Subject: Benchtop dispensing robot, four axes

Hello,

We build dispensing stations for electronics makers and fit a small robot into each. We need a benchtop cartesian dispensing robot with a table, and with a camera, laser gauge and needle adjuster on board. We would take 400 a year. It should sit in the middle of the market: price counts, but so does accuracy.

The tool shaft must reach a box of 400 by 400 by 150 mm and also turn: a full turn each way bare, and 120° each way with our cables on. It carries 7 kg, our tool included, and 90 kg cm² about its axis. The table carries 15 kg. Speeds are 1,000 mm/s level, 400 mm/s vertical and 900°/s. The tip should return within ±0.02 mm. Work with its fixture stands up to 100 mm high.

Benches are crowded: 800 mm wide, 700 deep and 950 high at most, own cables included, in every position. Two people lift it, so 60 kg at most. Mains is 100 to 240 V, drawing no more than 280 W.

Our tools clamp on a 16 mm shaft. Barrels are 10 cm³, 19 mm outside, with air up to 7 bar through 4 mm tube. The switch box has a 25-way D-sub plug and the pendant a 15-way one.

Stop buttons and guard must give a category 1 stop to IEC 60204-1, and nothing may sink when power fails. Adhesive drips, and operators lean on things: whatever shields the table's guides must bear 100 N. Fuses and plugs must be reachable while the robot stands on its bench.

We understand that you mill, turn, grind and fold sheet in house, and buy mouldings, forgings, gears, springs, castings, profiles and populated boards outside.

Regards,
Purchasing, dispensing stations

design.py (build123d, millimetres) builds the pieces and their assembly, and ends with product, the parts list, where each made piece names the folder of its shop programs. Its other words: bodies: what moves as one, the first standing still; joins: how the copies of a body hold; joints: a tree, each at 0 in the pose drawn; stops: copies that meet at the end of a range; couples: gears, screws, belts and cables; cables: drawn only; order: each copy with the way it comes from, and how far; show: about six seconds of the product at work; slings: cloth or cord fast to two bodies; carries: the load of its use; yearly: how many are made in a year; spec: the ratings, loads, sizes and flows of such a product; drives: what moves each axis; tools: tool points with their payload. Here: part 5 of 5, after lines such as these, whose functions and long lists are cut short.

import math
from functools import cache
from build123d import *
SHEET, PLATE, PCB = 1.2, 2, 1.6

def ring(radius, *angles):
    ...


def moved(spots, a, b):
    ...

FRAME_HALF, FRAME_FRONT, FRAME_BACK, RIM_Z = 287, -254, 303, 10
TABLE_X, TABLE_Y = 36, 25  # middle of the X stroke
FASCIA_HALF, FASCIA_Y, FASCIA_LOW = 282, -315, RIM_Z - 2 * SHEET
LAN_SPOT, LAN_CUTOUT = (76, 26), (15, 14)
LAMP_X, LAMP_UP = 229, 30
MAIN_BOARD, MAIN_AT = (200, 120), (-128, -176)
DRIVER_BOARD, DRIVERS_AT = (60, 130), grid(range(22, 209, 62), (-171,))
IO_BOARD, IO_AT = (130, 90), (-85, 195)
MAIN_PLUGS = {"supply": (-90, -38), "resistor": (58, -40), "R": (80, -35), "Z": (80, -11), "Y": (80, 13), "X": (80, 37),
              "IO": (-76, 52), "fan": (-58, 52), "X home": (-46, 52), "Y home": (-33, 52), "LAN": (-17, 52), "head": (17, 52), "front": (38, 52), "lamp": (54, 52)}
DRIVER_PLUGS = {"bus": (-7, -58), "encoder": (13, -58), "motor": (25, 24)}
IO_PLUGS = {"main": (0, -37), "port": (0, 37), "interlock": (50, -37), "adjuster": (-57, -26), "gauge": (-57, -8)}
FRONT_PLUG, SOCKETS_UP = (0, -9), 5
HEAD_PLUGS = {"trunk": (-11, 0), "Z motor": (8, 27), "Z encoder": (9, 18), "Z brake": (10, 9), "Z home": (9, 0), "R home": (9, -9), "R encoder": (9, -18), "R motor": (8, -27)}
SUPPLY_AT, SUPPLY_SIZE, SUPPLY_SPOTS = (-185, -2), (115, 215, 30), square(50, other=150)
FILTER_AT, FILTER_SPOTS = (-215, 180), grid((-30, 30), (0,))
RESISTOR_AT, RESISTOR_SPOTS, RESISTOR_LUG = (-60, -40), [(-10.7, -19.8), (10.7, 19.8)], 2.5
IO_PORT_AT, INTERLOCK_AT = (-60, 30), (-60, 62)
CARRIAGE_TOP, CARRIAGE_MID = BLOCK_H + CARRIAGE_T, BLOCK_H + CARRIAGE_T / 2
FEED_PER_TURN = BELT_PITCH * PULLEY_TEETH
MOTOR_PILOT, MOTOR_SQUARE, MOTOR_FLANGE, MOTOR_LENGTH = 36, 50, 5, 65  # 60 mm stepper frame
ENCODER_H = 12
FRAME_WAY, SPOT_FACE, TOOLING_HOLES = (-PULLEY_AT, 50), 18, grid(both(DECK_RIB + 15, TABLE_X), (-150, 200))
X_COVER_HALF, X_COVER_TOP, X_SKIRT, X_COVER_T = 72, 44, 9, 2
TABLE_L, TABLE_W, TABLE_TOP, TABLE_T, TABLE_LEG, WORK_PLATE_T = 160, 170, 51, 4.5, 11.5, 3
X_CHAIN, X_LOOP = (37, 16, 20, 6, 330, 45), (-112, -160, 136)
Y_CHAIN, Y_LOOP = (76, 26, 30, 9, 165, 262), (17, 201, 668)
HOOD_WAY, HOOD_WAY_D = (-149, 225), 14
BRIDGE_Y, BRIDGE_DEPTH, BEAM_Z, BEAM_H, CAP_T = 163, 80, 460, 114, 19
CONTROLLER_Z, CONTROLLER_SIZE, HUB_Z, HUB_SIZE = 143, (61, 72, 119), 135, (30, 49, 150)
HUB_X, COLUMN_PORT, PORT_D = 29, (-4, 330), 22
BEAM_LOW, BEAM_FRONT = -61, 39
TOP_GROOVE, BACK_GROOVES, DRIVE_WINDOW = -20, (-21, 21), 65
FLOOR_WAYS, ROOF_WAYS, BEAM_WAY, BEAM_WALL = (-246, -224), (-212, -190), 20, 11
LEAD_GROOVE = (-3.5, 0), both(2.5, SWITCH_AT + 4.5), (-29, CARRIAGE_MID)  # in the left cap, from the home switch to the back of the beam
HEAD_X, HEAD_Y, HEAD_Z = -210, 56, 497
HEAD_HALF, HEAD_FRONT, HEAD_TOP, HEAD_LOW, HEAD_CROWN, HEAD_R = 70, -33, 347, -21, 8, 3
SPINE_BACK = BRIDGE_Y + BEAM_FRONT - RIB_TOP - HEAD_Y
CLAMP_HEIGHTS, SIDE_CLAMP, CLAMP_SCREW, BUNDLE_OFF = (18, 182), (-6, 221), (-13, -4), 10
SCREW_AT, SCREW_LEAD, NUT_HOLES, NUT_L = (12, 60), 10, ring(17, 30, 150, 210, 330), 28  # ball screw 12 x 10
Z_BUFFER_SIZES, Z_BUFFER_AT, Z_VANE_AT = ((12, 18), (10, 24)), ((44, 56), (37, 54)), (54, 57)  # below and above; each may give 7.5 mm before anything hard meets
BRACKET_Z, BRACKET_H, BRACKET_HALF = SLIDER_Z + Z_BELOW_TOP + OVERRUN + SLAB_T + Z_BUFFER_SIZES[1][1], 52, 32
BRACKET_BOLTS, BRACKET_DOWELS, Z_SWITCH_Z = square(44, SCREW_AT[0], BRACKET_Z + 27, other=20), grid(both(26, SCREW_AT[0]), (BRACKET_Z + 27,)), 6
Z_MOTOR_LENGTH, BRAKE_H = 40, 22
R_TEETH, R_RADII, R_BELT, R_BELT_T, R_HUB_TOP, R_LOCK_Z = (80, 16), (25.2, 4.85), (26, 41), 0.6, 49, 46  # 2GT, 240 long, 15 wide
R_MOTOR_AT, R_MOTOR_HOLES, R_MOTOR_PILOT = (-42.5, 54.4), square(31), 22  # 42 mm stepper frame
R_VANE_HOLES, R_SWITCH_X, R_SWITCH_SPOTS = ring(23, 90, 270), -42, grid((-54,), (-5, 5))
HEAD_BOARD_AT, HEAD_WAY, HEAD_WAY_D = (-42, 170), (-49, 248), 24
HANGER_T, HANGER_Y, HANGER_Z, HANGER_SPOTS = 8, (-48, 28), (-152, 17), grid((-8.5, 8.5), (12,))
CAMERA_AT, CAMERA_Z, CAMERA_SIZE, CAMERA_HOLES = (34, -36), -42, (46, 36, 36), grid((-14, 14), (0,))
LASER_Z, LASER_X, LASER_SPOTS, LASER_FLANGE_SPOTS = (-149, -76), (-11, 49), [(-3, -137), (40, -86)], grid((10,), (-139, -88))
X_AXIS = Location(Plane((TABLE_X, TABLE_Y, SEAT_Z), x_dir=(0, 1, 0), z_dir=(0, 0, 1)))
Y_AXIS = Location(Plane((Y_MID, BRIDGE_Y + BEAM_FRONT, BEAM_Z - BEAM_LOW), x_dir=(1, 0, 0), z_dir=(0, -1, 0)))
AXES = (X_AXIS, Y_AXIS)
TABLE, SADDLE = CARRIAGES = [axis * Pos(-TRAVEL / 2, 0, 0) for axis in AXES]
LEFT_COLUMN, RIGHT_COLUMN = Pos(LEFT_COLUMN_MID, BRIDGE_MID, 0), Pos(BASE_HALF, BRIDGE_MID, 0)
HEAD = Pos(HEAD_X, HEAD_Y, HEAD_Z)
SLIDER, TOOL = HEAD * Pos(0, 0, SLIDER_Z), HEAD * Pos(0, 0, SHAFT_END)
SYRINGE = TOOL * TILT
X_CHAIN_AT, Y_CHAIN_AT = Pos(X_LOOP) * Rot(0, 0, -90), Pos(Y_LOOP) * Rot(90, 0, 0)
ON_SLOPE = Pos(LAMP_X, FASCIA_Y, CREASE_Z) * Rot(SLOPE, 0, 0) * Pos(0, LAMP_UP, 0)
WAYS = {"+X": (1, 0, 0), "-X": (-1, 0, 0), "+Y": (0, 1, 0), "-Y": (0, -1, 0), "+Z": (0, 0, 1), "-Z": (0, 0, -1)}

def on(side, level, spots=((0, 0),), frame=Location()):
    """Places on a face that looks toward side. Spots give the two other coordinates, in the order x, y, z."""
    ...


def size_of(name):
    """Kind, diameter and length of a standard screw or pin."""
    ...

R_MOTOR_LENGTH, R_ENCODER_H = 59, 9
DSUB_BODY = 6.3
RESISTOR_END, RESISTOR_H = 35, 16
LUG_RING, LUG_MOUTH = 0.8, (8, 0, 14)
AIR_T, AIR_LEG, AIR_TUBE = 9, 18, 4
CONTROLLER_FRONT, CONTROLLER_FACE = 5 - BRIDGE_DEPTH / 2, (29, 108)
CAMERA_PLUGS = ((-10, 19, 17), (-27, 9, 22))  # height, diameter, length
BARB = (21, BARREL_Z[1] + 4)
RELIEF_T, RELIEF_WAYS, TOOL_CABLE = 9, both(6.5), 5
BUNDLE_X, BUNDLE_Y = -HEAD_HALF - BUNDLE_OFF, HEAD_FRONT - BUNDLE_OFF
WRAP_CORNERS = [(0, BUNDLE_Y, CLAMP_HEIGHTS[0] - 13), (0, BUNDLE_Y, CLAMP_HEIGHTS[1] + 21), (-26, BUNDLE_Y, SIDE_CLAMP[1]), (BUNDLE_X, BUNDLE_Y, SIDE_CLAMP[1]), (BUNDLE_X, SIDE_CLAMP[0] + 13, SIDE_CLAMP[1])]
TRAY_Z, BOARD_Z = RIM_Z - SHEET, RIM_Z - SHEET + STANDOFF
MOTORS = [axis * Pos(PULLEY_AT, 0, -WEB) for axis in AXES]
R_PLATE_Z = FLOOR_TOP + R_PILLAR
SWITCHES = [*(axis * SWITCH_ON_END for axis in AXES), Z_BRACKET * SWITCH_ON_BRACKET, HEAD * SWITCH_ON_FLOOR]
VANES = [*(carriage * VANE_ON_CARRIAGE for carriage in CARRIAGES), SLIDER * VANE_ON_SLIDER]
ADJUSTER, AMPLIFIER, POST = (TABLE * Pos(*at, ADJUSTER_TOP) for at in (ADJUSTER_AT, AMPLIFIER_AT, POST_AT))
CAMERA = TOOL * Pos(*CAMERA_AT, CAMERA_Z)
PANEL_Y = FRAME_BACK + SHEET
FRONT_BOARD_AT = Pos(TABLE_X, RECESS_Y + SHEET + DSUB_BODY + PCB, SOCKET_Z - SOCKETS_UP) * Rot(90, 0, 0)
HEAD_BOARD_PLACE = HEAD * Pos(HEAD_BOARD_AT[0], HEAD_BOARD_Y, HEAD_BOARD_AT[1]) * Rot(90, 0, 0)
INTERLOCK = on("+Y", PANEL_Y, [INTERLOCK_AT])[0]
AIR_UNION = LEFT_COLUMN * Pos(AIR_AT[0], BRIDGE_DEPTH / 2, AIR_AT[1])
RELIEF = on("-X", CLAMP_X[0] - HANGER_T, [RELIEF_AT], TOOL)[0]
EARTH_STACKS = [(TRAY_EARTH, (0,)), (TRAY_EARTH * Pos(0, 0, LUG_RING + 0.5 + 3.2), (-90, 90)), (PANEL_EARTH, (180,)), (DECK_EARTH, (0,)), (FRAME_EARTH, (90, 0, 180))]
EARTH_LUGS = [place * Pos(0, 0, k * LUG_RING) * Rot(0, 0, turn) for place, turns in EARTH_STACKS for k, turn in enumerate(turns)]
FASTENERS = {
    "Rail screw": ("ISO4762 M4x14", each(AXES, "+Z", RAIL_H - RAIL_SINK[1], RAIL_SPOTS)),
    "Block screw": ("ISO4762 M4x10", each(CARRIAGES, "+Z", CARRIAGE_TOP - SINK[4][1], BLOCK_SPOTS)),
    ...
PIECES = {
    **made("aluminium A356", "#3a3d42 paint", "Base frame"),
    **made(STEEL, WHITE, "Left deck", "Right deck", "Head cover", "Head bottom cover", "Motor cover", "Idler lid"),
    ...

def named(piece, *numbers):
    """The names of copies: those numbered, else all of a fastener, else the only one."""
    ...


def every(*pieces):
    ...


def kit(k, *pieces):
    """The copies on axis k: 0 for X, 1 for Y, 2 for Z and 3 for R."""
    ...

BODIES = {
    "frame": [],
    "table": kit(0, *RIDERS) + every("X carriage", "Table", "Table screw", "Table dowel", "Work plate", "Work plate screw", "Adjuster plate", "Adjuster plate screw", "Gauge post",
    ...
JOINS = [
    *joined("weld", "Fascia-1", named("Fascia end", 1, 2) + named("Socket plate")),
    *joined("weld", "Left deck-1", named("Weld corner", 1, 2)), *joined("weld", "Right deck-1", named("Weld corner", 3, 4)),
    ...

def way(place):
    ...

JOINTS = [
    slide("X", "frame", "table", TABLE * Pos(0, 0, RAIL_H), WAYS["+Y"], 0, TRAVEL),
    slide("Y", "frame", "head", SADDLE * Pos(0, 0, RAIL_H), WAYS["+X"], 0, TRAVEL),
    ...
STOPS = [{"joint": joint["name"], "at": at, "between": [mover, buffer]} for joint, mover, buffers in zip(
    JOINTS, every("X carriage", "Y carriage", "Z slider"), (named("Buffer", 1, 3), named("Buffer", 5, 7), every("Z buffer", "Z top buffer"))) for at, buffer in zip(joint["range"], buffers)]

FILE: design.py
COUPLES = [
    *({"follows": f"{axis} motor", "drive": axis, "ratio": -360 / FEED_PER_TURN, "between": kit(k, "Belt anchor") + kit(2 * k, "Pulley"), "belt": f"Belt-{k + 1}"} for k, axis in enumerate("XY")),
    *({"follows": f"{axis} idler", "drive": f"{axis} motor", "between": kit(2 * k + 1, "Pulley") + kit(2 * k, "Pulley"), "belt": f"Belt-{k + 1}"} for k, axis in enumerate("XY")),
    {"follows": "ball screw", "drive": "Z", "ratio": -360 / SCREW_LEAD, "between": ["Ball screw-1", "Ball nut-1"], "unit": True},
    {"follows": "R sleeve", "drive": "R", "ratio": 1, "between": ["Spline nut-1", "Spline shaft-1"]},
    {"follows": "R motor", "drive": "R sleeve", "between": ["R pulley-1", "R wheel-1"], "belt": "R belt-1"},
]


# Order of assembly

def put(copies, side, travel):
    return {"put": [copies] if isinstance(copies, str) else copies, "from": WAYS[side] if isinstance(side, str) else side, "travel": travel}


def screwed(*fasteners):
    """A step for each way that these fasteners go in."""
    steps = {}
    for copy in (copy for item in fasteners for copy in (named(item) if item in FASTENERS else [item])):
        piece, number = copy.rsplit("-", 1)
        kind, places = FASTENERS[piece]
        steps.setdefault((kind, *way(places[int(number) - 1])), []).append(copy)
    return [put(copies, side, size_of(kind)[2] + 12) for (kind, *side), copies in steps.items()]


def group(name, first, steps, side, travel):
    """Built aside, then put in as one."""
    return [{"group": name, "steps": [{"put": [first] if isinstance(first, str) else first}, *steps]}, put("@" + name, side, travel)]


def laid(copy):
    """Wound on. An endless belt is slipped over its pulleys before the idler or the R motor has its screws, and then tensioned"""
    return {"put": [copy], "in_place": "wound"}


def earthed(stack, side):
    """The lugs of one earth point, and its washer."""
    first = sum(len(turns) for _, turns in EARTH_STACKS[:stack])
    return [put(copy, side, 20) for copy in named("Earth lug", *range(first + 1, first + 1 + len(EARTH_STACKS[stack][1]))) + kit(stack, "Earth washer")]


def belt_drive(k, axis):
    """Rails, motor, idler and belt of X or Y."""
    out, back, along = ("+Z", "-Z", "-Y") if k == 0 else ("-Y", "+Y", "-X")
    near, far = rings("Idler", 2 * k + 1), rings("Idler", 2 * k + 2)
    return [
        put(kit(k, "Rail"), out, 60), *screwed(*kit(k, "Rail screw")),
        *group(f"{axis} motor", kit(k, "Motor stator", "Motor rotor", "Motor encoder"), [put(kit(2 * k, "Pulley"), out, 30), *screwed(*kit(2 * k, "Pulley screw"))], back, 130),
        *screwed(*kit(k, "Motor screw")),
        # Each bearing is pressed on by its inner ring while the shaft's tip stands on the anvil: the first up to the collar, the second until the sleeve bottoms on the shaft's end
        *group(f"{axis} idler", kit(k, "Idler block"), [*group(f"{axis} idler shaft", kit(k, "Idler shaft"), [put(near, back, 30)], back, 60),
                                                       put(kit(k, "Idler spacer"), back, 30), put(far, back, 15),
                                                       put(kit(k, "Idler clip"), along, 15), put(kit(k, "Idler cap"), back, 15), *screwed(*kit(k, "Idler cap screw")),
                                                       put(kit(2 * k + 1, "Pulley"), out, 30), *screwed(*kit(2 * k + 1, "Pulley screw"))], back, 130),
        laid(*kit(k, "Belt")), put(kit(k, "Idler washer"), back, 30), *screwed(*kit(k, "Idler screw")),
        put(kit(k, "Belt anchor"), out, 50), put(kit(k, "Belt clamp"), way(AXES[k] * Rot(-90, 0, 0)), 8), *screwed(*kit(k, "Belt screw")),
    ]


def with_vane(k):
    return [put(kit(k, "Home vane"), way(VANES[k]), 15), *screwed(*kit(k, "Vane screw"))]


def with_switch(k):
    return [put(kit(k, "Home switch"), way(SWITCHES[k]), 15), *screwed(*kit(k, "Switch screw"))]


def rings(name, number):
    return [f"{name} inner ring-{number}", f"{name} outer ring-{number}"]


BASE_STEPS = [
    {"put": ["Base frame-1"]}, put(named("Foot", 1, 2, 3, 4), "-Z", 25), *screwed("Left column dowel"),
    *belt_drive(0, "X"), *screwed("X tension screw"), put(kit(0, "Rail block"), "-Y", 150),
    *group("X carriage", "X carriage-1", [*screwed("Table dowel"), *with_vane(0)], "+Z", 30), *screwed(*kit(0, "Block screw", "Anchor screw")),
    *group("front end block", "End block-1", [put(named("Buffer", 1, 2), "+Y", 15), *with_switch(0)], "-Y", 60),
    *group("rear end block", "End block-2", [put(named("Buffer", 3, 4), "-Y", 15)], "+Z", 50), *screwed("End block screw"),
    *group("left deck", "Left deck-1", [put(named("Weld corner", 1, 2), "+Z", 10), put(named("Clinch nut", 1, 2, 3, 4), "-Z", 10), put(every("Grommet", "Deck stud"), "+Z", 10)], "-X", 340),
    *group("right deck", "Right deck-1", [put(named("Weld corner", 3, 4), "+Z", 10)], "+X", 270), *screwed("Deck screw"),
    put("X cover-1", "+Z", 40), *screwed("X cover screw"), put("Table-1", "+Z", 30), *screwed("Table screw"), put("Work plate-1", "+Z", 10), *screwed("Work plate screw"),
    put("Left column-1", "+Z", 40), *screwed("Left column bolt"), put("Right column-1", "+X", 20), *screwed("Right column bolt", "Right column dowel", "Column top dowel"),
]
ELECTRIC_STEPS = [
    *earthed(3, "-Z"), put("Earth nut-4", "-Z", 40), *earthed(4, "-Z"), *screwed("Earth screw"),
    *group("tray", "Tray-1", [put(every("Standoff", "Earth stud"), "-Z", 15), put(every("Power supply", "Mains filter", "Brake resistor"), "+Z", 20),
                              *screwed("Resistor screw"), put(named("Resistor nut", 1, 2), "+Z", 20),
                              *earthed(0, "+Z"), put("Earth nut-1", "+Z", 20), *earthed(1, "+Z"), put("Earth nut-2", "+Z", 20),
                              put(every("Main board", "IO board") + named("Driver board", 1, 2, 3, 4), "+Z", 10), *screwed("Supply screw", "Board screw")], "-Z", 50),
    *screwed("Tray screw"),
]
# The leads are plugged in through the frame's open front and rear, which are closed last
CLOSING_STEPS = [
    *group("rear panel", "Rear panel-1", [put("Panel stud-1", "+Y", 12), *earthed(2, "-Y"), put("Earth nut-3", "-Y", 20),
                                          put(every("Mains inlet", "Interlock socket"), "+Y", 40), put(every("Fan", "IO socket", "IO contacts"), "-Y", 20), put(named("Jack screw", 5, 6), "+Y", 12),
                                          *screwed("Inlet screw", "Fan screw"), put(named("Inlet nut", 1, 2) + named("Interlock nut"), "-Y", 20)], "+Y", 50),
    *screwed("Panel screw"),
    *group("left bracket", "Left fascia bracket-1", [put("Clinch nut-7", "+X", 10)], "-Y", 10),
    *group("right bracket", "Right fascia bracket-1", [put("Clinch nut-8", "-X", 10)], "-Y", 10), *screwed("Fascia bracket screw"),
    *group("fascia", "Fascia-1", [
        put("Fascia end-1", "-X", 10), put("Fascia end-2", "+X", 10), put("Socket plate-1", "+Y", 80),
        *group("front board", "Front board-1", [put(every("Switch box socket", "Switch box contacts", "Pendant socket", "Pendant contacts"), "-Y", 10)], "+Y", 30),
        put(named("Jack screw", 1, 2, 3, 4), "-Y", 12), put(every("LAN socket", "LAN contacts"), "-Y", 35), put(every("Lamp", "Lamp lens"), way(ON_SLOPE), 22),
        put("Lamp nut-1", way(ON_SLOPE * Rot(180, 0, 0)), 20)], "-Y", 60),
    *screwed("Fascia screw"),
]
BRIDGE_STEPS = [
    *group("bridge", "Beam-1", [
        *belt_drive(1, "Y"), put(named("Groove nut", 1, 2), "-X", 200), put(named("Cable bush", 1, 2), "-Z", 15), put(named("Cable bush", 3, 4), "+Z", 15),
        *group("Y carriage", "Y carriage-1", [put(kit(1, "Rail block"), "+Y", 10), *screwed(*kit(1, "Block screw"), "Head dowel"), *with_vane(1)], "-X", 160), *screwed(*kit(1, "Anchor screw")),
        *screwed("Cap dowel"), *group("left cap", "Left cap-1", [put(named("Buffer", 5, 6) + named("Cover foam"), "+X", 15), *with_switch(1)], "-X", 40), put("Beam cover-1", "+X", 560),
        *group("right cap", "Right cap-1", [put(named("Buffer", 7, 8), "-X", 15)], "+X", 40), *screwed("Cap screw", "Y tension screw"),
        put(every("Motor cover", "Idler lid"), "+Y", 45), *screwed("Beam back screw")], "+Z", 20),
    *screwed("Bridge bolt"),
]
HEAD_STEPS = [
    *group("head", "Head frame-1", [
        put("Z rail-1", "-Y", 20), *screwed("Z rail screw"), put("Head grommet-1", "+Y", 15),
        *group("R drive", "Head floor-1", [
            put(rings("Sleeve", 1), "+Z", 20), put(rings("Sleeve", 2), "+Z", 20), put("R cap-1", "+Z", 10), *screwed("R cap screw"), put("R sleeve-1", "+Z", 30),
            put("Sleeve nut-1", "-Z", 15), put("Wiper-1", "-Z", 10), put("Spline nut-1", "+Z", 55), put("R wheel-1", "+Z", 40), *screwed("R wheel screw"),
            put("R vane-1", "+Z", 20), *screwed(*kit(3, "Vane screw")), put(named("Z buffer") + named("R pillar", 1, 2, 3), "+Z", 15),
            *group("R motor", every("R stator", "R rotor", "R encoder"), [put("R motor plate-1", "-Z", 30), *screwed("R motor screw"), put("R pulley-1", "-Z", 25), *screwed("Pulley screw-5")], "+Z", 40),
            laid("R belt-1"), *screwed("R plate screw"),
            *group("R switch", "R switch bracket-1", [*with_switch(3), put(named("Switch nut", 1, 2), "-X", 10)], "-X", 45), *screwed("R bracket screw")], "-Y", 70),
        *screwed(*named("Frame dowel", 1, 2), "Floor bolt"),
        *group("slider", "Z slider-1", [put("Z block-1", "+Y", 10), *screwed("Z block screw"), put(rings("Shaft", 1), "+Z", 20), put(rings("Shaft", 2), "+Z", 20), put("Shaft cap-1", "+Z", 10),
                                        *screwed("Shaft cap screw"), put("Spline shaft-1", "-Z", 70), put("Lock nut-1", "+Z", 15), *with_vane(2),
                                        put(every("Ball screw", "Ball nut"), "-Z", 100), *screwed("Ball nut screw"), put(rings("Screw", 1), "-Z", 15)], "+Z", 420),
        *group("Z bracket", "Z bracket-1", [put(every("Screw support", "Support sleeve"), "-Z", 30), *screwed("Support screw"), put("Z top buffer-1", "-Z", 15), *with_switch(2)], "+Z", 160),
        *screwed(*named("Frame dowel", 3, 4), "Z bracket bolt"), put("Support nut-1", "+Z", 50), put("Coupling-1", "+Z", 50), put(every("Z stator", "Z rotor", "Z brake", "Z encoder"), "+Z", 40),
        *screwed(*kit(2, "Motor screw"), "Coupling screw"),
        put(named("Board pillar", 1, 2, 3, 4), "-Y", 12), put("Head board-1", "-Y", 15), *screwed("Head board screw"), put("Chain shelf-1", "+Y", 10), *screwed("Shelf screw")], "-Y", 30),
    put(named("Head bolt"), "-Y", SPINE_BACK - HEAD_FRONT), put("Head bottom cover-1", "-Z", 30), *screwed("Head bottom screw"),
    put("Chain foot-1", "+Z", 10), put("Y chain-1", "+Z", 20), *screwed("Y chain beam screw", "Y chain shelf screw"), put(named("Shelf nut", 1, 2), "-Z", 12),
    *group("head cover", "Head cover-1", [put("Clinch nut-5", "+Y", 10), put("Clinch nut-6", "+X", 10)], "-Y", 150), *screwed("Head cover screw"),
    put(named("Cable clamp", 1, 2), "-Y", 10), put("Cable clamp-3", "-X", 10), *screwed("Cable clamp screw"), laid("Spiral wrap-1"),
]
UP_THE_BARREL, DOWN_THE_BARREL = way(SYRINGE), way(SYRINGE * Rot(180, 0, 0))
TOOL_STEPS = [
    *group("adjuster", "Adjuster plate-1", [put(every("Needle adjuster", "Adjuster amplifier"), "+Z", 10), *screwed("Adjuster screw", "Amplifier screw"),
                                            put("X chain-1", "-Z", 10), *screwed("X chain plate screw")], "+Z", 10),
    put("Gauge post-1", "+Z", 10), *screwed("Adjuster plate screw", "Post screw"),
    *screwed("X chain deck screw"), put("Chain hood-1", "+Z", 30), *screwed("Hood screw"),
    put(every("Laser controller", "Controller display"), "-X", 10), put(every("Network hub", "Column grommet", "Air union"), "+Y", 10), *screwed("Column box screw", "Air union screw"),
    *group("tool", "Tool plate-1", [
        put("Shaft clamp-1", "+X", 10),
        *group("camera", "Camera arm-1", [put(every("Camera", "Camera panel", "Camera light", "Camera plug", "Light plug"), "-Z", 10), *screwed("Camera screw")], "+X", 10),
        *screwed("Tool dowel", "Tool plate screw"), *group("laser", "Laser bracket-1", [put("Laser head-1", "+Y", 10), *screwed(*named("Laser screw", 1, 2))], "+X", 10), *screwed(*named("Laser screw", 3, 4)),
        *group("holder", "Syringe holder-1", [put("Holder insert-1", way(SYRINGE * Rot(-90, 0, 0)), 6)], "-X", 10),
        put(every("Barrel guide", "Cable relief"), "-X", 10), *screwed("Holder screw", "Relief screw")], "-Z", 40),
    *screwed("Shaft set screw", "Pinch screw"),
    *group("syringe", "Syringe barrel-1", [put("Syringe piston-1", UP_THE_BARREL, 70), put("Barrel adapter-1", UP_THE_BARREL, 20) | {"turn": {"at": list(SYRINGE.position), "axis": UP_THE_BARREL, "angle": 90}},
                                           put("Needle-1", DOWN_THE_BARREL, 15)], UP_THE_BARREL, 130),
    put("Thumb screw-1", way(SYRINGE * Rot(90, 0, 0)), 20),
]


def at(frame, *point):
    return (frame * Pos(*point)).position


def lead(d, *corners, body="frame", finish="black rubber"):
    """A cable that runs straight between its corners and bends on 3.5 diameters, or as the run between two bends allows."""
    corners = [Vector(corner) for corner in corners]
    runs = [b - a for a, b in zip(corners, corners[1:])]
    wanted = [0, *(3.5 * d * math.tan(math.radians(before.get_angle(after) / 2)) for before, after in zip(runs, runs[1:])), 0]
    shares = [0.99 * run.length / max(a + b, 1) for run, a, b in zip(runs, wanted, wanted[1:])]
    points = [(corners[0], runs[0])]
    for k, (corner, before, after) in enumerate(zip(corners[1:], runs, runs[1:])):
        cut = wanted[k + 1] * min(1, *shares[k:k + 2])
        points += [(corner - before.normalized() * cut, before), (corner + after.normalized() * cut, after)]
    return {"d": d, "finish": finish, "through": [[body, list(point), list(run.normalized())] for point, run in points + [(corners[-1], runs[-1])]]}


def loop(d, finish, *stretches):
    """A cable that hangs in a smooth curve. Each stretch is a body and the points on it."""
    points = [(body, Vector(point)) for body, *own in stretches for point in own]
    pulls = [Vector(), *((b - a) / (b - a).length ** 2 for (_, a), (_, b) in zip(points, points[1:])), Vector()]
    return {"d": d, "finish": finish, "through": [[body, list(point), list((a + b).normalized())] for (body, point), a, b in zip(points, pulls, pulls[1:])]}


def plug(board, spot, rise=32):
    """A board's socket, and the first corner over it."""
    return [at(board, *spot, PCB), at(board, *spot, PCB + rise)]


MAIN, IO = Pos(*MAIN_AT, BOARD_Z), Pos(*IO_AT, BOARD_Z)
DRIVERS = dict(zip("RZYX", on("+Z", BOARD_Z, DRIVERS_AT)))
Y_MOUTH, HEAD_MOUTH = at(Y_CHAIN_AT, -Y_CHAIN[4], -Y_CHAIN[0], 0), at(Y_CHAIN_AT, -Y_CHAIN[5], Y_CHAIN[0], 0)
X_MOUTH, TABLE_MOUTH = at(X_CHAIN_AT, -X_CHAIN[4], -X_CHAIN[0], 0), at(X_CHAIN_AT, -X_CHAIN[5], X_CHAIN[0], 0)
MOTOR_CABLE = 5.5  # five cores of AWG 22 (0.34 mm2), for the 3 A crimp contacts of JST XH and PHD
FOOT_LANES, WAY_LANES = ring(12, *range(30, 360, 60)) + ring(6, *range(0, 360, 60)), ring(5.8, *range(30, 360, 60)) + [(0, 0)]
PORT_LANES = ring(6.5, 40, 140, 190, 240, 290, 340) + [(0, 0)]
INLET_BACK, TERMINAL_Z, SUPPLY_TERMINALS, FILTER_IN, FILTER_OUT = PANEL_Y - 38, RIM_Z + 16, SUPPLY_AT[1] + 100, FILTER_AT[1] + 19, FILTER_AT[1] - 26
HUB_SIDE, UNDER_IDLER = HUB_X - HUB_SIZE[0] / 2, (-38, -34)
BROWN, PALE_BLUE, GREEN_YELLOW, RED, GREY, PALE = (colour + " plastic" for colour in ("#6b4226", "#4a8fd6", "#9fbf2a", "#c0281e", "#8c9096", "#c9ccd1"))


def up_the_column(lane, z=54, top=150):
    """Through the frame's way at the left column's foot."""
    return [at(LEFT_COLUMN, *FOOT_LANES[lane], level) for level in (z, top)]


def over_the_tray(lane, board, spot):
    """From a board's socket, under the ribs, and into the left column."""
    start, y = plug(board, spot, 36), 80 + 6 * lane
    z, from_driver = start[1].Z, board is not MAIN
    return [*start, *[(start[1].X - 45, y, z)] * from_driver, (-140, y, z), *up_the_column(lane, z)]


def into_the_beam(side, lane):
    """Through one of the two ways in the beam's floor, to a corner under the idler."""
    dx, dy = WAY_LANES[lane]
    return [at(Y_AXIS, FLOOR_WAYS[side] + dx, y, TOP_GROOVE - dy) for y in (BEAM_LOW - 50, UNDER_IDLER[side])]


def into_the_chain(side, lane):
    dx, dy = WAY_LANES[lane]
    rise = 4 - 0.8 * dx
    return [*into_the_beam(side, lane), *(at(Y_AXIS, ROOF_WAYS[side] + dx, y, TOP_GROOVE - dy) for y in (UNDER_IDLER[side], Y_MOUTH.Z + rise - Y_AXIS.position.Z)),
            Y_MOUTH + Vector(0, dy + (6, -6)[1 - side], rise)]


def out_of_the_port(lane, beyond=24):
    """From inside the left column to its back."""
    (x, z), = moved([PORT_LANES[lane]], *COLUMN_PORT)
    return [at(LEFT_COLUMN, x, 14, z), at(LEFT_COLUMN, x, BRIDGE_DEPTH / 2 + beyond, z)]


def to_the_hub(foot, lane, level):
    """Up the column, and down its back to a socket of the hub."""
    y = BRIDGE_DEPTH / 2 + 24
    return [*up_the_column(foot, top=250), *out_of_the_port(lane), at(LEFT_COLUMN, -12, y, level), at(LEFT_COLUMN, HUB_SIDE, y, level)]


def lug(number, rise=22):
    """An earth lug's mouth, and the first corner over it."""
    return [at(EARTH_LUGS[number - 1] * Pos(0, 0, up), *LUG_MOUTH) for up in (0, rise)]


def relieved(side):
    return [at(RELIEF, x, RELIEF_WAYS[side], RELIEF_T / 2) for x in (-14, -8, 8, 14)]


def in_the_head(d, name, rise, *corners):
    return lead(d, *plug(HEAD_BOARD_PLACE, HEAD_PLUGS[name], rise), *(at(HEAD, *corner) for corner in corners), body="head")


def in_the_wrap(d, across, out, finish="black rubber"):
    """One of the bundle's three leads, so far to the left of its middle and out from the cover."""
    foot, brow, shoulder, corner, end = (Vector(corner) for corner in WRAP_CORNERS)
    shifts = [(-across, -out, 0), (-across, -out, -across / 2), (-across / 3, -out, -across), (-out, -out, -across), (-out, 0, -across)]
    return lead(d, *(at(HEAD, *(point + Vector(shift))) for point, shift in zip((foot, brow, shoulder, corner, end), shifts)), body="head", finish=finish)


Z_MOTOR_FACE, CONTROLLER_BACK = BRACKET_Z + BRACKET_H, CONTROLLER_FRONT + CONTROLLER_SIZE[1]
Z_BRAKE_MID, Z_ENCODER_MID = Z_MOTOR_FACE + Z_MOTOR_LENGTH + BRAKE_H / 2, Z_MOTOR_FACE + Z_MOTOR_LENGTH + BRAKE_H + ENCODER_H / 2
R_MOTOR_TOP = R_PLATE_Z + PLATE + R_MOTOR_LENGTH
BUNDLE_END, MAINS_CORES = (-369, -10, 310), ((-211, BROWN), (-199, PALE_BLUE))
CABLES = [
    # Mains, and earth
    *(lead(3, (x, INLET_BACK, 55), (x, 250, 55), (x, 228, 44), (x, FILTER_IN, 44), (x, FILTER_IN, TERMINAL_Z), finish=colour) for x, colour in MAINS_CORES),
    *(lead(3, (x, FILTER_OUT, 30), (x, 138, 30), (x, 122, 42), (x, SUPPLY_TERMINALS, 42), (x, SUPPLY_TERMINALS, TERMINAL_Z), finish=colour) for x, colour in MAINS_CORES),
    *(lead(3, *corners, finish=GREEN_YELLOW) for corners in (
        [(-205, INLET_BACK, 32), (-205, 250, 32), (-212, 235, 46), *lug(1)[::-1]], [*lug(2), (-245, 140, 50), (-223, SUPPLY_TERMINALS, 46), (-223, SUPPLY_TERMINALS, TERMINAL_Z)],
        [*lug(3, 16), *lug(6, 16)[::-1]], [*lug(7), (-215, 240, 70), *lug(4, 48)[::-1]], [*lug(8), (-200, 245, 62), *lug(5, 40)[::-1]])),
    # 48 V, the brake resistor, and the boards among themselves
    *(lead(3, (x, SUPPLY_TERMINALS, TERMINAL_Z), (x, SUPPLY_TERMINALS, 50), *plug(MAIN, *moved([MAIN_PLUGS["supply"]], 0, y))[::-1], finish=colour) for x, y, colour in ((-172, -2.5, RED), (-160, 2.5, "black rubber"))),
    *(lead(2.5, *plug(MAIN, *moved([MAIN_PLUGS["resistor"]], 0, 2.5 * s), 27), *(at(Pos(*RESISTOR_AT, RIM_Z), 0, s * y, z) for y, z in ((55, 35), (55, RESISTOR_H / 2), (RESISTOR_END, RESISTOR_H / 2))))
      for s in (-1, 1)),
    *(lead(4, *plug(MAIN, MAIN_PLUGS[axis], 30), *plug(board, DRIVER_PLUGS["bus"], 30)[::-1], finish=GREY) for axis, board in DRIVERS.items()),
    lead(4, *plug(MAIN, MAIN_PLUGS["IO"], 28), *plug(IO, IO_PLUGS["main"], 28)[::-1], finish=GREY),
    lead(5, *plug(IO, IO_PLUGS["port"], 30), (IO_PORT_AT[0], 258, 48), (IO_PORT_AT[0], 280, IO_PORT_AT[1]), (IO_PORT_AT[0], FRAME_BACK - DSUB_BODY, IO_PORT_AT[1]), finish=GREY),
    lead(3, *plug(IO, IO_PLUGS["interlock"], 44), (INTERLOCK_AT[0], 260, INTERLOCK_AT[1]), at(INTERLOCK, 0, 0, -14)),
    lead(2.5, *plug(MAIN, MAIN_PLUGS["fan"], 28), (-114, 240, 46), (-114, 255, 68), (-114, FRAME_BACK - 25, 68)),
    lead(4, *plug(MAIN, MAIN_PLUGS["front"], 38), (TABLE_X - 12, -225, 54), (TABLE_X, -243, 46), (TABLE_X, -266.6, 46), at(FRONT_BOARD_AT, *FRONT_PLUG, PCB + 2.1), finish=GREY),
    lead(2.5, *plug(MAIN, MAIN_PLUGS["lamp"], 38), (120, -215, 56), (150, -275, 40), (LAMP_X - 25, -275, 40), at(ON_SLOPE, 0, 0, -38), at(ON_SLOPE, 0, 0, -16)),
    # X
    lead(MOTOR_CABLE, *plug(DRIVERS["X"], DRIVER_PLUGS["motor"], 38), at(MOTORS[0], 0, -90, -38), at(MOTORS[0], 0, -30, -38)),

    lead(4, *plug(DRIVERS["X"], DRIVER_PLUGS["encoder"]), (215, -90, 50), at(MOTORS[0], 0, -90, -MOTOR_LENGTH - 6), at(MOTORS[0], 0, -23, -MOTOR_LENGTH - 6), finish=GREY),
    lead(2.5, *plug(MAIN, MAIN_PLUGS["X home"], 38), at(X_AXIS, *FRAME_WAY, -48), at(X_AXIS, *FRAME_WAY, 12), at(SWITCHES[0], 28, 0, 9), at(SWITCHES[0], 6.5, 0, 9)),
    # Y
    lead(MOTOR_CABLE, *over_the_tray(0, DRIVERS["Y"], DRIVER_PLUGS["motor"]), *into_the_beam(1, 4), at(Y_AXIS, 120, UNDER_IDLER[1], -15), at(MOTORS[1], -70, 0, -12), at(MOTORS[1], -30, 0, -12)),
    lead(4, *over_the_tray(6, DRIVERS["Y"], DRIVER_PLUGS["encoder"]), *into_the_beam(1, 5), at(Y_AXIS, 120, UNDER_IDLER[1], -24), at(MOTORS[1], -56, -27, -14), at(MOTORS[1], -27, -27, -14),
         at(MOTORS[1], -27, -27, -MOTOR_LENGTH - 7), at(MOTORS[1], -16.3, -16.3, -MOTOR_LENGTH - 7), finish=GREY),
    lead(2.5, *over_the_tray(9, MAIN, MAIN_PLUGS["Y home"]), *into_the_beam(0, 1), *(at(Y_AXIS, -201, y, -27) for y in (UNDER_IDLER[0], sum(LEAD_GROOVE[1]) / 2)),
         at(SWITCHES[1], 4.5, -27 - CARRIAGE_MID, 5.2), at(SWITCHES[1], 4.5, -3, 5.2)),
    # Z and R: up to the chain, from the chain to the head board, and on from there
    *(lead(d, *over_the_tray(foot, *start), *into_the_chain(*way_up), finish=colour) for d, foot, start, way_up, colour in (
        (MOTOR_CABLE, 1, (DRIVERS["Z"], DRIVER_PLUGS["motor"]), (1, 0), "black rubber"), (4, 7, (DRIVERS["Z"], DRIVER_PLUGS["encoder"]), (1, 1), GREY),
        (MOTOR_CABLE, 2, (DRIVERS["R"], DRIVER_PLUGS["motor"]), (1, 2), "black rubber"), (4, 8, (DRIVERS["R"], DRIVER_PLUGS["encoder"]), (1, 3), GREY), (4, 11, (MAIN, MAIN_PLUGS["head"]), (0, 5), GREY))),
    *(lead(d, HEAD_MOUTH + Vector(0, -6 - dx, dz), *(at(HEAD, HEAD_WAY[0] + dx, y, HEAD_WAY[1] + dz) for y in (HEAD_MOUTH.Y - 6 - dx - HEAD_Y, 56 + dx)),
           *plug(HEAD_BOARD_PLACE, (HEAD_PLUGS["trunk"][0], along), 28 - dx)[::-1], body="head")
      for d, (dx, dz), along in zip((MOTOR_CABLE, MOTOR_CABLE, 4, 4, 4), (WAY_LANES[k] for k in (2, 3, 1, 4, 6)), (10, -10, 5, -5, 0))),
    in_the_head(MOTOR_CABLE, "Z motor", 24, (-38, SCREW_AT[1], Z_MOTOR_FACE + 25), (SCREW_AT[0] - 30, SCREW_AT[1], Z_MOTOR_FACE + 25)),
    in_the_head(3, "Z brake", 36, (-32, 48, Z_BRAKE_MID), (SCREW_AT[0] - 24.2, 48, Z_BRAKE_MID)),
    in_the_head(4, "Z encoder", 14, (-26, 70, 215), (-26, 70, Z_ENCODER_MID), (SCREW_AT[0] - 20.7, 70, Z_ENCODER_MID)),
    in_the_head(2.5, "Z home", 44, (-30, 22, 262), (52, 22, 262), (45.5, Z_VANE_AT[1] - 8, 250), (45.5, Z_VANE_AT[1] - 8, BRACKET_Z + Z_SWITCH_Z + 3)),
    in_the_head(2.5, "R home", 84, (R_SWITCH_X + 1.5, 0, 100), (R_SWITCH_X + 1.5, 0, R_HUB_TOP + 13)),
    in_the_head(MOTOR_CABLE, "R motor", 74, (-34, 10, R_MOTOR_TOP - 11), (-34, R_MOTOR_AT[1] - 21, R_MOTOR_TOP - 11)),
    in_the_head(4, "R encoder", 18, (-50, R_MOTOR_AT[1], 150), (-50, R_MOTOR_AT[1], R_MOTOR_TOP + R_ENCODER_H)),
    # Needle adjuster
    lead(4, *plug(IO, IO_PLUGS["adjuster"]), (-130, HOOD_WAY[1], 75), (-132, HOOD_WAY[1], 103), (*HOOD_WAY, 112), (*HOOD_WAY, X_MOUTH.Z), X_MOUTH),
    lead(3, TABLE_MOUTH, TABLE_MOUTH + Vector(0, 26, 0), at(AMPLIFIER, 86, 0, 11), at(AMPLIFIER, 48, 0, 11), body="table"),
    lead(2, at(AMPLIFIER, -52, 0, 9), at(AMPLIFIER, -68, 0, 9), at(ADJUSTER, -51, -12, 9), at(ADJUSTER, -30.5, -12, 9), body="table"),
    # Laser gauge and camera: supply to the two boxes on the column, and their cables up to the chain. The camera's carries its power too
    lead(4, *plug(IO, IO_PLUGS["gauge"], 36), *up_the_column(3, top=250), *out_of_the_port(2), at(LEFT_COLUMN, -62, 64, 180), at(LEFT_COLUMN, -62, CONTROLLER_BACK, 180)),
    lead(3, *plug(IO, *moved([IO_PLUGS["gauge"]], 0, 2.5), 40), *to_the_hub(5, 5, 260)),
    lead(4, at(LEFT_COLUMN, -78, CONTROLLER_BACK, 240), at(LEFT_COLUMN, -78, 66, 240), at(LEFT_COLUMN, -40, 66, 345), *out_of_the_port(1)[::-1], *into_the_chain(0, 2)),
    lead(4, at(LEFT_COLUMN, HUB_X + 6, 76, HUB_Z + HUB_SIZE[2]), at(LEFT_COLUMN, HUB_X + 6, 76, COLUMN_PORT[1] + 4), *out_of_the_port(0)[::-1], *into_the_chain(0, 0)),
    lead(3, *(at(CAMERA, *point) for point in ((CAMERA_SIZE[0] / 2 + 16, 4.5, CAMERA_PLUGS[1][0]), (39, 40, -27), (20, 42, -48), (20, 25, -48))), body="tool"),
    # Network: main board, front socket and laser controller to the hub
    lead(4, *plug(MAIN, MAIN_PLUGS["LAN"], 36), (-150, 110, 54), *to_the_hub(4, 4, 235), finish=PALE_BLUE),
    lead(4, (LAN_SPOT[0], FASCIA_Y + 28, LAN_SPOT[1]), (LAN_SPOT[0], -270, LAN_SPOT[1]), (LAN_SPOT[0], -245, 59), (LAN_SPOT[0], -185, 59), (-110, 140, 59), *to_the_hub(10, 3, 210), finish=PALE_BLUE),
    lead(4, *(at(LEFT_COLUMN, x, y, 160) for x, y in ((-88, CONTROLLER_BACK), (-88, 64), (HUB_SIDE, 64))), finish=PALE_BLUE),
    # Air: from the union on the column's back up to the chain
    lead(AIR_TUBE, *(at(AIR_UNION, 0, AIR_T / 2, -z) for z in (AIR_LEG, AIR_LEG + 10)), *out_of_the_port(6, 16)[::-1], *into_the_chain(0, 4), finish=PALE),
    # The tool's bundle in its spiral wrap: along the head's side, through the three clamps, and in a loop that gives Z and R their slack
    loop(12, "#d3d7de plastic", ("head", HEAD_MOUTH + Vector(0, 8, 0), (-262, 206, 744), (-290, 168, 741), (-291, 110, 726), at(HEAD, BUNDLE_X, 22, SIDE_CLAMP[1]), at(HEAD, *WRAP_CORNERS[-1]))),
    in_the_wrap(TOOL_CABLE, 2.7, 2.5), in_the_wrap(TOOL_CABLE, -2.7, 2.5), in_the_wrap(AIR_TUBE, 0, -2.5, PALE),
    loop(14, "#d3d7de plastic", ("head", (HEAD_X, 13, 502), (HEAD_X - 0.5, 13, 497), (-224, 11, 477), (-256, 5, 458), (-318, 0, 421)), ("slider", (-361, -5, 386), (-377, -10, 345), BUNDLE_END)),
    loop(TOOL_CABLE, "black rubber", ("slider", (-372, -10, 316), (-362, -10, 303), (-335, -8, 295)),
         ("tool", (-250, 35, 354), *relieved(0), (-224, 107, 371), (-190, 114, 380), (-135, 76, 398), at(CAMERA, 56, 8, CAMERA_PLUGS[0][0] + 4), at(CAMERA, CAMERA_SIZE[0] / 2 + CAMERA_PLUGS[0][2], 0, CAMERA_PLUGS[0][0]))),
    loop(TOOL_CABLE, "black rubber", ("slider", (-371, -6, 316), (-360, -6, 305), (-335, -3, 301)),
         ("tool", (-248, 38, 342), *relieved(1), (-226, 108, 352), (-200, 116, 350), (-150, 112, 349),
          (-128, 106, 346), (-117, 98, 333), (-129, 94, 320), at(TOOL, LASER_X[1] + 18, HANGER_Y[1] + 10, -112), at(TOOL, LASER_X[1], HANGER_Y[1] + 10, -112))),
    loop(AIR_TUBE, PALE, ("slider", (-370, -13, 316), (-358, -14, 306), (-330, -16, 304)),
         ("tool", *(at(SYRINGE, *point) for point in ((-27, 33, 80), (-18, 42, 103), (-8, 39, 121), (0, BARB[0] + 5, BARB[1]), (0, *BARB))))),
]

product = {
    "name": "Four-axis benchtop dispensing robot",
    "yearly": 400,
    "pieces": PIECES,
    "bodies": BODIES,
    "joins": JOINS,
    "joints": JOINTS,
    "stops": STOPS,
    "couples": COUPLES,
    # At standstill the motors hold 163 N on X and Y, 365 N on Z and 2.5 N m on R. At top speed their back-EMF is under half of the 48 V, and no axis takes more than 100 W of its driver's 144 W.
    "drives": [
        {"joint": "X", "by": kit(0, "Motor stator", "Motor rotor"), "rated": 75, "peak": 135, "speed": 1000},
        {"joint": "Y", "by": kit(1, "Motor stator", "Motor rotor"), "rated": 75, "peak": 135, "speed": 1000},
        {"joint": "Z", "by": every("Z stator", "Z rotor"), "rated": 115, "peak": 180, "speed": 400, "brake": True},
        {"joint": "R", "by": every("R stator", "R rotor"), "rated": 0.9, "peak": 1.35, "speed": 900},
    ],
    "tools": [{"on": "Shaft clamp-1", "at": list(TOOL.position), "payload_kg": 7}, {"on": "Table-1", "at": list((TABLE * Pos(0, 0, TABLE_TOP)).position), "payload_kg": 15}],
    # Each cable chain is drawn as one piece, which folds between its two ends
    "slings": [["X chain-1", "frame", "table"], ["Y chain-1", "frame", "head"]],
    # Mains, 100 to 240 V, 5 A fuse: inlet with switch, filter, supply. Earth: inlet to the tray's stud, from there to the supply and the frame, and on to the rear panel and the left deck.
    # 48 V, 7.3 A: supply to the main board, behind its 7.5 A fuse.
    # Motor rail, 48 V: through the two power relays, the first of which fills it by a resistor, and a 3 A fuse for each driver. From 52 V on, a chopper puts the brake resistor on it.
    # Standby, 48 V, 0.3 A: it stays on in a stop. Each driver board makes 12 V, 5 V and 3.3 V from it for its gates, its encoder and its processor.
    # 24 V, 2 A: a converter on the main board. Fan (0.1 A), lamp, home switches (15 mA each), stop circuit, head, Z brake and I/O board (0.8 A) each have a resettable fuse.
    # 5 V, 1 A, and 3.3 V: converters on the main board, for the processor and the pendant. The I/O board makes its own 3.3 V.
    # Stop circuit: the stop buttons of switch box and pendant (front sockets) and the guard (interlock socket) hold a latch relay. When it drops, Z brake and I/O outputs lose their supply at once,
    # the axes are braked, and 0.4 s later the power relays and ENABLE drop. Only the switch box's reset button sets it again, and only if both power relays have opened; the processor reads all this.
    # The robot runs only with the switch box, the guard and the pendant plugged in, or shorting plugs in their place. These are sold apart
    # X and Y motors (2.4 A) and encoders: each by two cables from its own driver board. Their home switches go to the main board.
    # Z and R motors (2.4 and 1.8 A) and encoders: from their driver boards through the column, the beam and the Y chain to the head board, and on by short leads.
    # Z brake (24 V, 0.2 A, from the latch by a switch on the main board), Z and R home switches: by the head cable, the Y chain and the head board.
    # Needle adjuster: I/O board, X chain, amplifier. Laser gauge: I/O board, controller on the column, Y chain, tool bundle.
    # Camera and its ring light: 48 V over Ethernet from the hub on the column, Y chain, tool bundle. The hub joins camera and gauge to the main board and the front socket.
    # Air, 7 bar at most: by the union, the column, the Y chain and the tool bundle to the barrel. The dispenser that meters it is sold apart, and is started through the I/O port
    "cables": CABLES,
    "order": BASE_STEPS + ELECTRIC_STEPS + BRIDGE_STEPS + HEAD_STEPS + TOOL_STEPS + CLOSING_STEPS,
    "show": [
        {"move": {"X": 270, "Y": 240}, "seconds": 1.2}, {"move": {"Z": -97}, "seconds": 0.6},
        {"move": {"Y": 350}, "seconds": 0.7, "steady": True}, {"move": {"R": -90, "X": 328, "Y": 324}, "seconds": 0.4}, {"move": {"X": 224}, "seconds": 0.7, "steady": True},
        {"move": {"R": 0, "X": 166, "Y": 350}, "seconds": 0.4}, {"move": {"Y": 240}, "seconds": 0.7, "steady": True},
        {"move": {"Z": 0}, "seconds": 0.5}, {"move": {"X": 0, "Y": 0}, "seconds": 1.2},
    ],
    "carries": [{"on": ["Work plate-1"], "newtons": 150}, {"on": ["Shaft clamp-1"], "newtons": 70}],
    "spec": {"size": [649, 630, 844], "grams": 53000, "volts": 230, "watts": 280,
             "loads": [{"on": "X cover-1", "newtons": 100, "way": WAYS["-Z"], "at": list(at(X_AXIS, 0, 0, X_COVER_TOP))}, {"in": "Syringe barrel-1", "bar": 7}]},
}
